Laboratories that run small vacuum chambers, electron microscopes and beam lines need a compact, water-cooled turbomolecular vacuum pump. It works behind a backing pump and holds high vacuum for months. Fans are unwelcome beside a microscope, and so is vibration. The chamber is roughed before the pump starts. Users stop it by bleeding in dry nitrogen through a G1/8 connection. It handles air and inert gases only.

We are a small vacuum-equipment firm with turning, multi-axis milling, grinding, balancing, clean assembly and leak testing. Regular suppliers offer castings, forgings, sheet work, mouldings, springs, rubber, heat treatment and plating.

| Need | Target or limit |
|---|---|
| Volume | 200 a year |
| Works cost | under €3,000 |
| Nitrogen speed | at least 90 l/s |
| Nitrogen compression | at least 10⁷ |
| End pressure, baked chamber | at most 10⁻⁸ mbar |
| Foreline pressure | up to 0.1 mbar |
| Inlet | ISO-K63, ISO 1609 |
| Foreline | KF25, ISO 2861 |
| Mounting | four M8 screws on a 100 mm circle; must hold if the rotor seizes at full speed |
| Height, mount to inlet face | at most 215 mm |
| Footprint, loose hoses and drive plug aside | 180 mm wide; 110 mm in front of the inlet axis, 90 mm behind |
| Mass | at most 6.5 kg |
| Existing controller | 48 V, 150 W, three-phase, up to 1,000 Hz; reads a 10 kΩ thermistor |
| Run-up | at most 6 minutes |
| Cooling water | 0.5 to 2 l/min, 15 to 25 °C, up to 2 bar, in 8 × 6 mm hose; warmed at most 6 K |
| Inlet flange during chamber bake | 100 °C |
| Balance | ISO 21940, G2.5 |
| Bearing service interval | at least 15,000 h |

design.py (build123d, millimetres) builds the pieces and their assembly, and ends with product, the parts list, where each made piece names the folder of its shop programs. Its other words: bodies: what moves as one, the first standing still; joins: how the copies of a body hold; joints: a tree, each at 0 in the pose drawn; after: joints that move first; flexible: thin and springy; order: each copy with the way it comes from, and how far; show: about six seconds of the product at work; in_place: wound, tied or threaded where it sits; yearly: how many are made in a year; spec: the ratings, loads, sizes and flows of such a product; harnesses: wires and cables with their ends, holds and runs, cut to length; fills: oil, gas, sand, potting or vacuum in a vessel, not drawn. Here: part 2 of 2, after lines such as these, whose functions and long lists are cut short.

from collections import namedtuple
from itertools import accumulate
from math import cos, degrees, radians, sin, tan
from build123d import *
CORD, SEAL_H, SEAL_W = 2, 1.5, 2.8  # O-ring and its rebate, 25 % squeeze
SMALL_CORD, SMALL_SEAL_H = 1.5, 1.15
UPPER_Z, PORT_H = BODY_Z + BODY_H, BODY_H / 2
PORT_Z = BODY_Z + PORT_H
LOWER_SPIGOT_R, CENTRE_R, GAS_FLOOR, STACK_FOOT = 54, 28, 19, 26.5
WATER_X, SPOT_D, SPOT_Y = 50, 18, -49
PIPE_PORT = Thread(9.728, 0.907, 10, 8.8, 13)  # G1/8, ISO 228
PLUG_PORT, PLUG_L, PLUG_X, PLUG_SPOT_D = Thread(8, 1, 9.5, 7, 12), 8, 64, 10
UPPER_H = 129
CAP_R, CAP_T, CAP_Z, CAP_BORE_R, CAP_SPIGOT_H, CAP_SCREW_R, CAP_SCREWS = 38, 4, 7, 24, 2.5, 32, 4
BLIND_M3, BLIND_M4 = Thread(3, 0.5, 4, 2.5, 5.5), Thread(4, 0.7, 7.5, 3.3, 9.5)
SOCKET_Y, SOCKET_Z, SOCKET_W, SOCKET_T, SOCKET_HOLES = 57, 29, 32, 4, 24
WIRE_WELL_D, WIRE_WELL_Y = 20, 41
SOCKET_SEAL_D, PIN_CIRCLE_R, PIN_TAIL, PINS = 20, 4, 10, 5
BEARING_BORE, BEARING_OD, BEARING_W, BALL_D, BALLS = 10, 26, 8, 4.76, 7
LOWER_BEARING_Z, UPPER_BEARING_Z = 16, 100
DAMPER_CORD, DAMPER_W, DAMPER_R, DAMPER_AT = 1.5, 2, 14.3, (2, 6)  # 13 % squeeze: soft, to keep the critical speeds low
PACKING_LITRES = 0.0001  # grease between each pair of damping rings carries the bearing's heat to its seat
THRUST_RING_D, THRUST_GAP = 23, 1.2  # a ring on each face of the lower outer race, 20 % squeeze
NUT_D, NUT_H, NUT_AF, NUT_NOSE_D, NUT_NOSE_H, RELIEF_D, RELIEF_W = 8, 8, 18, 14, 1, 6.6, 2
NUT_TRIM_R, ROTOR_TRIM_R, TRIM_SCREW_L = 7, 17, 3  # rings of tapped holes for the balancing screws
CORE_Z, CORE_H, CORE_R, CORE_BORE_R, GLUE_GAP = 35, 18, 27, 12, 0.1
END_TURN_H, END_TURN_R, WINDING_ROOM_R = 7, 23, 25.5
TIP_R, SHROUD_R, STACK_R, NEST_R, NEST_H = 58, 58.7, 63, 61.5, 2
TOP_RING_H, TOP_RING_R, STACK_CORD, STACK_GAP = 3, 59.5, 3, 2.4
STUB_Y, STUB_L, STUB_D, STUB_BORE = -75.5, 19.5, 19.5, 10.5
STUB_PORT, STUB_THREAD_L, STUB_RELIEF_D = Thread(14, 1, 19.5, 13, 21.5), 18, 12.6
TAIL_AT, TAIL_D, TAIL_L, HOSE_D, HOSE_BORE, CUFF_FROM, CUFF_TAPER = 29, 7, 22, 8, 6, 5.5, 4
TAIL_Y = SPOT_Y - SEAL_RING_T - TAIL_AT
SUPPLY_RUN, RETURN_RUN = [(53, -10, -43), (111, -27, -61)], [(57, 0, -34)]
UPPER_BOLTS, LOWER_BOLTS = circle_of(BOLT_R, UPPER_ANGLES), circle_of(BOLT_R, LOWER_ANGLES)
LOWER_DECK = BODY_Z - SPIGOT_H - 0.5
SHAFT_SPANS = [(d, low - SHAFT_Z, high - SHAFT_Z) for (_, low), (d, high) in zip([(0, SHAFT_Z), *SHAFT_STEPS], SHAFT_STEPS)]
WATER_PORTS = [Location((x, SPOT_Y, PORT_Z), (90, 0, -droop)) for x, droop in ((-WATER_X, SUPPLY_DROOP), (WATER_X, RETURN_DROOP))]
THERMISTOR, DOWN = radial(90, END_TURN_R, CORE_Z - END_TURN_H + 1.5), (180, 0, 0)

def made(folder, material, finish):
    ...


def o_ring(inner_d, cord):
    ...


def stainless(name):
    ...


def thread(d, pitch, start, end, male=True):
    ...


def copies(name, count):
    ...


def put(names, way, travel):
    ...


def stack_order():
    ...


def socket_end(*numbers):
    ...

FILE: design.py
ABOVE, BELOW, FRONT, REAR = (0, 0, 1), (0, 0, -1), (0, -1, 0), (0, 1, 0)
BAKE_C = 100  # the inlet, while the chamber is baked
ALUMINIUM = "aluminium 6061-T6"
BEARING = "hybrid ball bearing 6000, 10 x 26 x 8, P4, clearance C3, Si3N4 balls, PFPE grease, 70000 rpm"
BONDED_SEAL = "bonded seal G 1/8, 10.4 x 15.9 x 2, stainless and FKM"
HOSE = {"material": "polyurethane", "finish": "#e8e8e4 plastic", "tube": HOSE_D, "flexible": True}
SUPPLY_MOUTH, RETURN_MOUTH = (Vector(x - 1, TAIL_Y, PORT_Z) + run[-1] for x, run in ((-WATER_X, SUPPLY_RUN), (WATER_X, RETURN_RUN)))
# The leads reach out to be soldered to the socket; their slack then loops up into the wiring well
LEAD_L, STOWED = 72, [[4, WIRE_WELL_Y - 6, SOCKET_Z + 10], [4, WIRE_WELL_Y, LOWER_DECK - 3], [4, WIRE_WELL_Y + 5, SOCKET_Z + 14]]
TAIL_WAYS = [port.x_axis.direction for port in WATER_PORTS]

product = {
    "name": "Water-cooled turbomolecular pump DN63",
    "yearly": 200,
    "pieces": {
        "Lower housing": made("lower_housing", ALUMINIUM, "aluminium"),
        "Middle body": made("middle_body", ALUMINIUM, "aluminium"),
        "Upper housing": made("upper_housing", ALUMINIUM, "aluminium"),
        "Bottom cap": made("bottom_cap", ALUMINIUM, "aluminium"),
        "Bearing carrier": made("bearing_carrier", ALUMINIUM, "aluminium"),
        "Bearing retainer": made("bearing_retainer", "stainless steel 304", "stainless"),
        "Shaft": {**made("shaft", "stainless steel 17-4PH", "stainless"), "threads": [thread(d, 1, *ends) for d, *ends in SHAFT_SPANS if d == NUT_D]},
        "Shaft nut": {**made("shaft_nut", "stainless steel 304", "silver"), "threads": [thread(NUT_D, 1, 0, NUT_H, male=False)]},
        "Rotor": made("rotor", "aluminium 7075-T6", "aluminium"),
        "Magnet sleeve": made("magnet_sleeve", "titanium grade 5", "titanium"),
        "Motor core": made("motor_core", "electrical steel NO20", "steel"),
        "Motor winding": made("motor_winding", "copper winding", "copper"),
        **{f"{kind} stator half": made(f"{kind.lower()}_stator_half", "aluminium 5052-H32", "aluminium") for kind in ("Outlet", "Middle", "Inlet")},
        **{f"{kind} spacer": made(f"{kind.lower()}_spacer", ALUMINIUM, "aluminium") for kind in ("Outlet", "Middle", "Top")},
        "Inlet screen": made("inlet_screen", "stainless steel 304", "stainless"),
        "Snap ring": {**made("snap_ring", "stainless spring steel 301", "stainless"), "flexible": True},
        "Foreline stub": made("foreline_stub", "stainless steel 304", "stainless"),
        "Magnet": {"bought": "ring magnet 20 x 12 x 18, ground to h6, magnetised across, neodymium, 180 C", "material": "magnet NdFeB", "finish": "nickel", "grams": 27},
        "Thermistor": {"bought": "NTC thermistor 10k with PTFE leads", "material": "glass", "finish": "clear", "grams": 0.1},
        "Motor socket": {"bought": "hermetic flange socket, 5 pins, 250 V 10 A", "material": "stainless steel 304", "finish": "stainless", "grams": 24},
        "Bearing outer race": {"bought": BEARING, "material": "stainless steel 440C", "finish": "ground steel", "grams": 9},
        "Bearing inner race": {"bought": BEARING, "material": "stainless steel 440C", "finish": "ground steel", "grams": 7},
        "Wave washer": {"bought": "wave spring washer for bearing 6000, 25.6 x 21.4 x 0.3, 40 N", "material": "stainless spring steel 17-7PH",
                        "finish": "stainless", "grams": 0.4, "flexible": True},
        "Shim": {**stainless("shim ring 10 x 16 x 1, stainless, DIN 988"), "grams": 1},
        "Seat shim": {**stainless("shim ring 19 x 26 x 0.5, stainless, DIN 988"), "grams": 1},
        "Balancing screw": {**stainless("vented set screw M3x3, stainless, hexagon socket 1.5"), "grams": 0.12,
                            "threads": [thread(BLIND_M3.d, BLIND_M3.pitch, 0, -TRIM_SCREW_L)]},
        "Water elbow": {"bought": "swivel elbow hose barb fitting G1/8, hose 6 mm, hexagon 17", "material": "brass, black nickel plated", "finish": "blackened steel", "grams": 38,
                        "threads": [thread(PIPE_PORT.d, PIPE_PORT.pitch, 0, -8)]},
        "Bonded seal ring": {**stainless(BONDED_SEAL), "grams": 1.2},
        "Bonded seal lip": {"bought": BONDED_SEAL, "material": "rubber FKM", "finish": "black rubber", "grams": 0.1},
        "Purge plug": {**stainless("screw plug DIN908 G1/8, stainless, hexagon socket 5"), "grams": 7,
                       "threads": [thread(PIPE_PORT.d, PIPE_PORT.pitch, 0, -PLUG_L)]},
        "Water plug": {**stainless("taper screw plug DIN906 M8x1, stainless, hexagon socket 4"), "grams": 2.5,
                       "threads": [{**thread(PLUG_PORT.d, PLUG_PORT.pitch, 0, -PLUG_L), "taper": "1:16"}]},
        "Supply hose": {"bought": "PU hose 8 x 6, 130 long", "grams": 3.5, **HOSE},
        "Return hose": {"bought": "PU hose 8 x 6, 60 long", "grams": 1.6, **HOSE},
        "Stack O-ring": o_ring(2 * TOP_RING_R, STACK_CORD),  # baked in vacuum before it is fitted
        "Upper O-ring": o_ring(2 * STACK_R, CORD),
        "Lower O-ring": o_ring(2 * LOWER_SPIGOT_R, CORD),
        "Cap O-ring": o_ring(2 * CAP_BORE_R, CORD),
        "Stub O-ring": o_ring(STUB_PORT.d, SMALL_CORD),
        "Socket O-ring": o_ring(SOCKET_SEAL_D, SMALL_CORD),
        "Damping ring": o_ring(BEARING_OD, DAMPER_CORD),  # wiped with PFPE grease, so that the upper race follows its spring
        "Thrust ring": o_ring(THRUST_RING_D, DAMPER_CORD),
        "Housing screw": stainless("ISO7380 M5x16"),
        "Housing bolt": stainless("ISO4017 M5x16"),
        "Carrier screw": stainless("ISO4762 M4x12"),
        "Cap screw": stainless("ISO7380 M4x10"),
        "Retainer screw": stainless("ISO4762 M3x8"),
        "Socket screw": stainless("ISO7380 M4x10"),
    },
    "bodies": {
        "frame": ["Lower housing-1"],
        "rotor": ["Shaft-1", "Rotor-1", "Magnet-1", "Magnet sleeve-1", *copies("Shaft nut", 2), *copies("Balancing screw", 4),
                  *copies("Bearing inner race", 2), *copies("Shim", 2)],
    },
    "joins": [
        ["Rotor-1", "Shaft-1", "press"], ["Bearing inner race-1", "Shaft-1", "press"], ["Bearing inner race-2", "Shaft-1", "press"],
        ["Magnet-1", "Shaft-1", "glue"], ["Magnet sleeve-1", "Shaft-1", "glue"], ["Magnet sleeve-1", "Magnet-1", "glue"],
        ["Motor core-1", "Lower housing-1", "glue"], ["Thermistor-1", "Motor winding-1", "glue"], ["Snap ring-1", "Upper housing-1", "snap"],
        ["Motor winding-1", "Motor core-1", "glue"],  # wound into the slots and impregnated
        ["Supply hose-1", "Water elbow-1", "press"], ["Return hose-1", "Water elbow-2", "press"],  # stretched over a barb
        # Locking and sealing compound in the threads, all of them on the foreline or the water side
        ["Shaft nut-1", "Shaft-1", "glue"], ["Foreline stub-1", "Middle body-1", "glue"], ["Water plug-1", "Middle body-1", "glue"],
        *[[screw, "Middle body-1", "glue"] for screw in copies("Carrier screw", 4)],
        *[[screw, "Lower housing-1", "glue"] for screw in copies("Retainer screw", 3)],
        # A dab of vacuum epoxy locks each balancing screw
        *[[screw, holder, "glue"] for screw, holder in zip(copies("Balancing screw", 4), ["Shaft nut-1"] * 2 + ["Rotor-1"] * 2)],
    ],
    "joints": [{"name": "rotor", "type": "hinge", "on": "frame", "moves": "rotor", "at": [0, 0, UPPER_BEARING_Z], "axis": [0, 0, 1]}],
    "fills": [{"in": seat, "of": "PFPE grease", "litres": PACKING_LITRES} for seat in ("Lower housing-1", "Bearing carrier-1")],
    "order": [  # the damping rings are folded into their grooves, and the land between them is packed with grease
        {"put": ["Lower housing-1"]},
        {"group": "motor", "steps": [{"put": ["Motor core-1"]}, {"put": ["Motor winding-1"], "in_place": "wound"}, put("Thermistor-1", REAR, 20)]},
        put("@motor", ABOVE, 50),
        {"group": "socket", "steps": [{"put": ["Motor socket-1"]}, put("Socket O-ring-1", FRONT, 20)]},
        put("@socket", REAR, 40), put(copies("Socket screw", 4), REAR, 40),
        {"group": "spindle", "steps": [{"put": ["Shaft-1"]}, put("Magnet-1", BELOW, 50), put("Magnet sleeve-1", BELOW, 50)]},
        put("@spindle", ABOVE, 60), put("Shim-1", BELOW, 40), put("Thrust ring-1", BELOW, 40), put(["Damping ring-1", "Damping ring-2"], BELOW, 40),
        put(["Bearing outer race-1", "Bearing inner race-1"], BELOW, 40), put("Shaft nut-1", BELOW, 30),  # 6 N m
        put("Thrust ring-2", BELOW, 30), put("Bearing retainer-1", BELOW, 30), put(copies("Retainer screw", 3), BELOW, 30),
        put("Lower O-ring-1", ABOVE, 110), put("Middle body-1", ABOVE, 110),
        *[{"put": [f"Housing bolt-{k + 1}"], "path": [[0, 0, -17], [x / 3, y / 3, 0]]} for k, (x, y) in enumerate(LOWER_BOLTS)],
        put("Water plug-1", (1, 0, 0), 30), put("Stub O-ring-1", FRONT, 20), put("Foreline stub-1", FRONT, 30),
        *[put([f"Bonded seal ring-{k}", f"Bonded seal lip-{k}"], way, 40) for k, way in enumerate((FRONT, FRONT, REAR), 1)],
        put(copies("Water elbow", 2), FRONT, 40), put("Purge plug-1", REAR, 20),
        put("Bearing carrier-1", ABOVE, 100), put(copies("Carrier screw", 4), ABOVE, 40),
        put("Seat shim-1", ABOVE, 70), put("Wave washer-1", ABOVE, 70), put(["Damping ring-3", "Damping ring-4"], ABOVE, 70),
        put(["Bearing outer race-2", "Bearing inner race-2"], ABOVE, 70), put("Shim-2", ABOVE, 60),
        # The rotor slides on at 120 C at most; its silver-plated nut takes 12 N m when it has cooled
        put("Rotor-1", ABOVE, 80), put("Shaft nut-2", ABOVE, 30),
        # The whole spindle is run up in its own bearings under a vacuum bell, and balanced in two planes to 0.4 g mm (G2.5)
        put(copies("Balancing screw", 4)[:2], BELOW, 20), put(copies("Balancing screw", 4)[2:], ABOVE, 40),
        put("Cap O-ring-1", BELOW, 20), put("Bottom cap-1", BELOW, 20), put(copies("Cap screw", 4), BELOW, 20),
        *stack_order(),
        put("Stack O-ring-1", ABOVE, 20), put("Upper O-ring-1", ABOVE, 90), put("Upper housing-1", ABOVE, 100),
        *[{"put": [f"Housing screw-{k + 1}"], "path": [[0, 0, 17], [x / 3, y / 3, 0]]} for k, (x, y) in enumerate(UPPER_BOLTS)],
        put("Inlet screen-1", ABOVE, 20), {"put": ["Snap ring-1"], "in_place": "opened"},  # pinched shut, it springs open in its groove
        put("Supply hose-1", TAIL_WAYS[0], 20), put("Return hose-1", TAIL_WAYS[1], 20),
    ],
    "harnesses": [
        {"name": "Motor leads", "after": "@motor",
         "ends": {"winding": {"on": "Motor winding-1", "by": "lead", "at": [0, END_TURN_R, CORE_Z - 1.5], "out": REAR, "row": [-1, 0, 0], "pitch": 1.6},
                  "socket": socket_end(1, 2, 3)},
         "runs": [["winding", LEAD_L, *STOWED, "socket"]],
         "wires": [[phase, f"winding.{pin}", f"socket.{pin}", f"AWG20 PTFE {colour}", 3]
                   for pin, (phase, colour) in enumerate((("U", "brown"), ("V", "black"), ("W", "grey")), 1)]},
        {"name": "Thermistor leads", "after": "@motor",
         "ends": {"bead": {"on": "Thermistor-1", "by": "lead", "at": THERMISTOR.offset(1.5).origin, "out": REAR, "row": [1, 0, 0], "pitch": 1.2},
                  "socket": socket_end(4, 5)},
         "runs": [["bead", LEAD_L, *[[-x, y, z] for x, y, z in STOWED], "socket"]],
         "wires": [[f"NTC{lead}", f"bead.{lead}", f"socket.{lead + 3}", "AWG26 PTFE white", 0.001] for lead in (1, 2)]},
    ],
    "show": [{"move": {"rotor": 180}, "seconds": 2}, {"move": {"rotor": 1620}, "seconds": 4, "steady": True}],
    "spec": {
        "mates": [["Upper housing-1", "ISO-K63 flange", [0, 0, UPPER_Z + UPPER_H], [0, 0, 1]],  # for a bolted collar or claws
                  ["Foreline stub-1", "KF25 flange", [0, STUB_Y - STUB_L, PORT_Z], [0, -1, 0]], ["Middle body-1", "G1/8"], ["Lower housing-1", "PCD 100"]],
        "vacuum": ["Upper housing-1", "Middle body-1", "Lower housing-1", "Bottom cap-1", "Foreline stub-1", "Motor socket-1"],
        "mbar": 1e-8, "bake_c": BAKE_C, "rpm": 54000, "grams": 5800,
        "volts": 48, "watts": 150,  # while running up, from a separate three-phase controller that limits the current
        "hot": {"Upper housing-1": BAKE_C},  # the pump has no heater: a baked chamber warms its flange
        "flows": [{"of": "water", "bar": 2, "in": SUPPLY_MOUTH, "out": RETURN_MOUTH, "bore": 4},
                  {"of": "air", "bar": -1, "in": [0, 0, UPPER_Z + UPPER_H - 2], "out": [0, STUB_Y - STUB_L + 4, PORT_Z], "bore": 1}],  # rarefied gas
    },
}
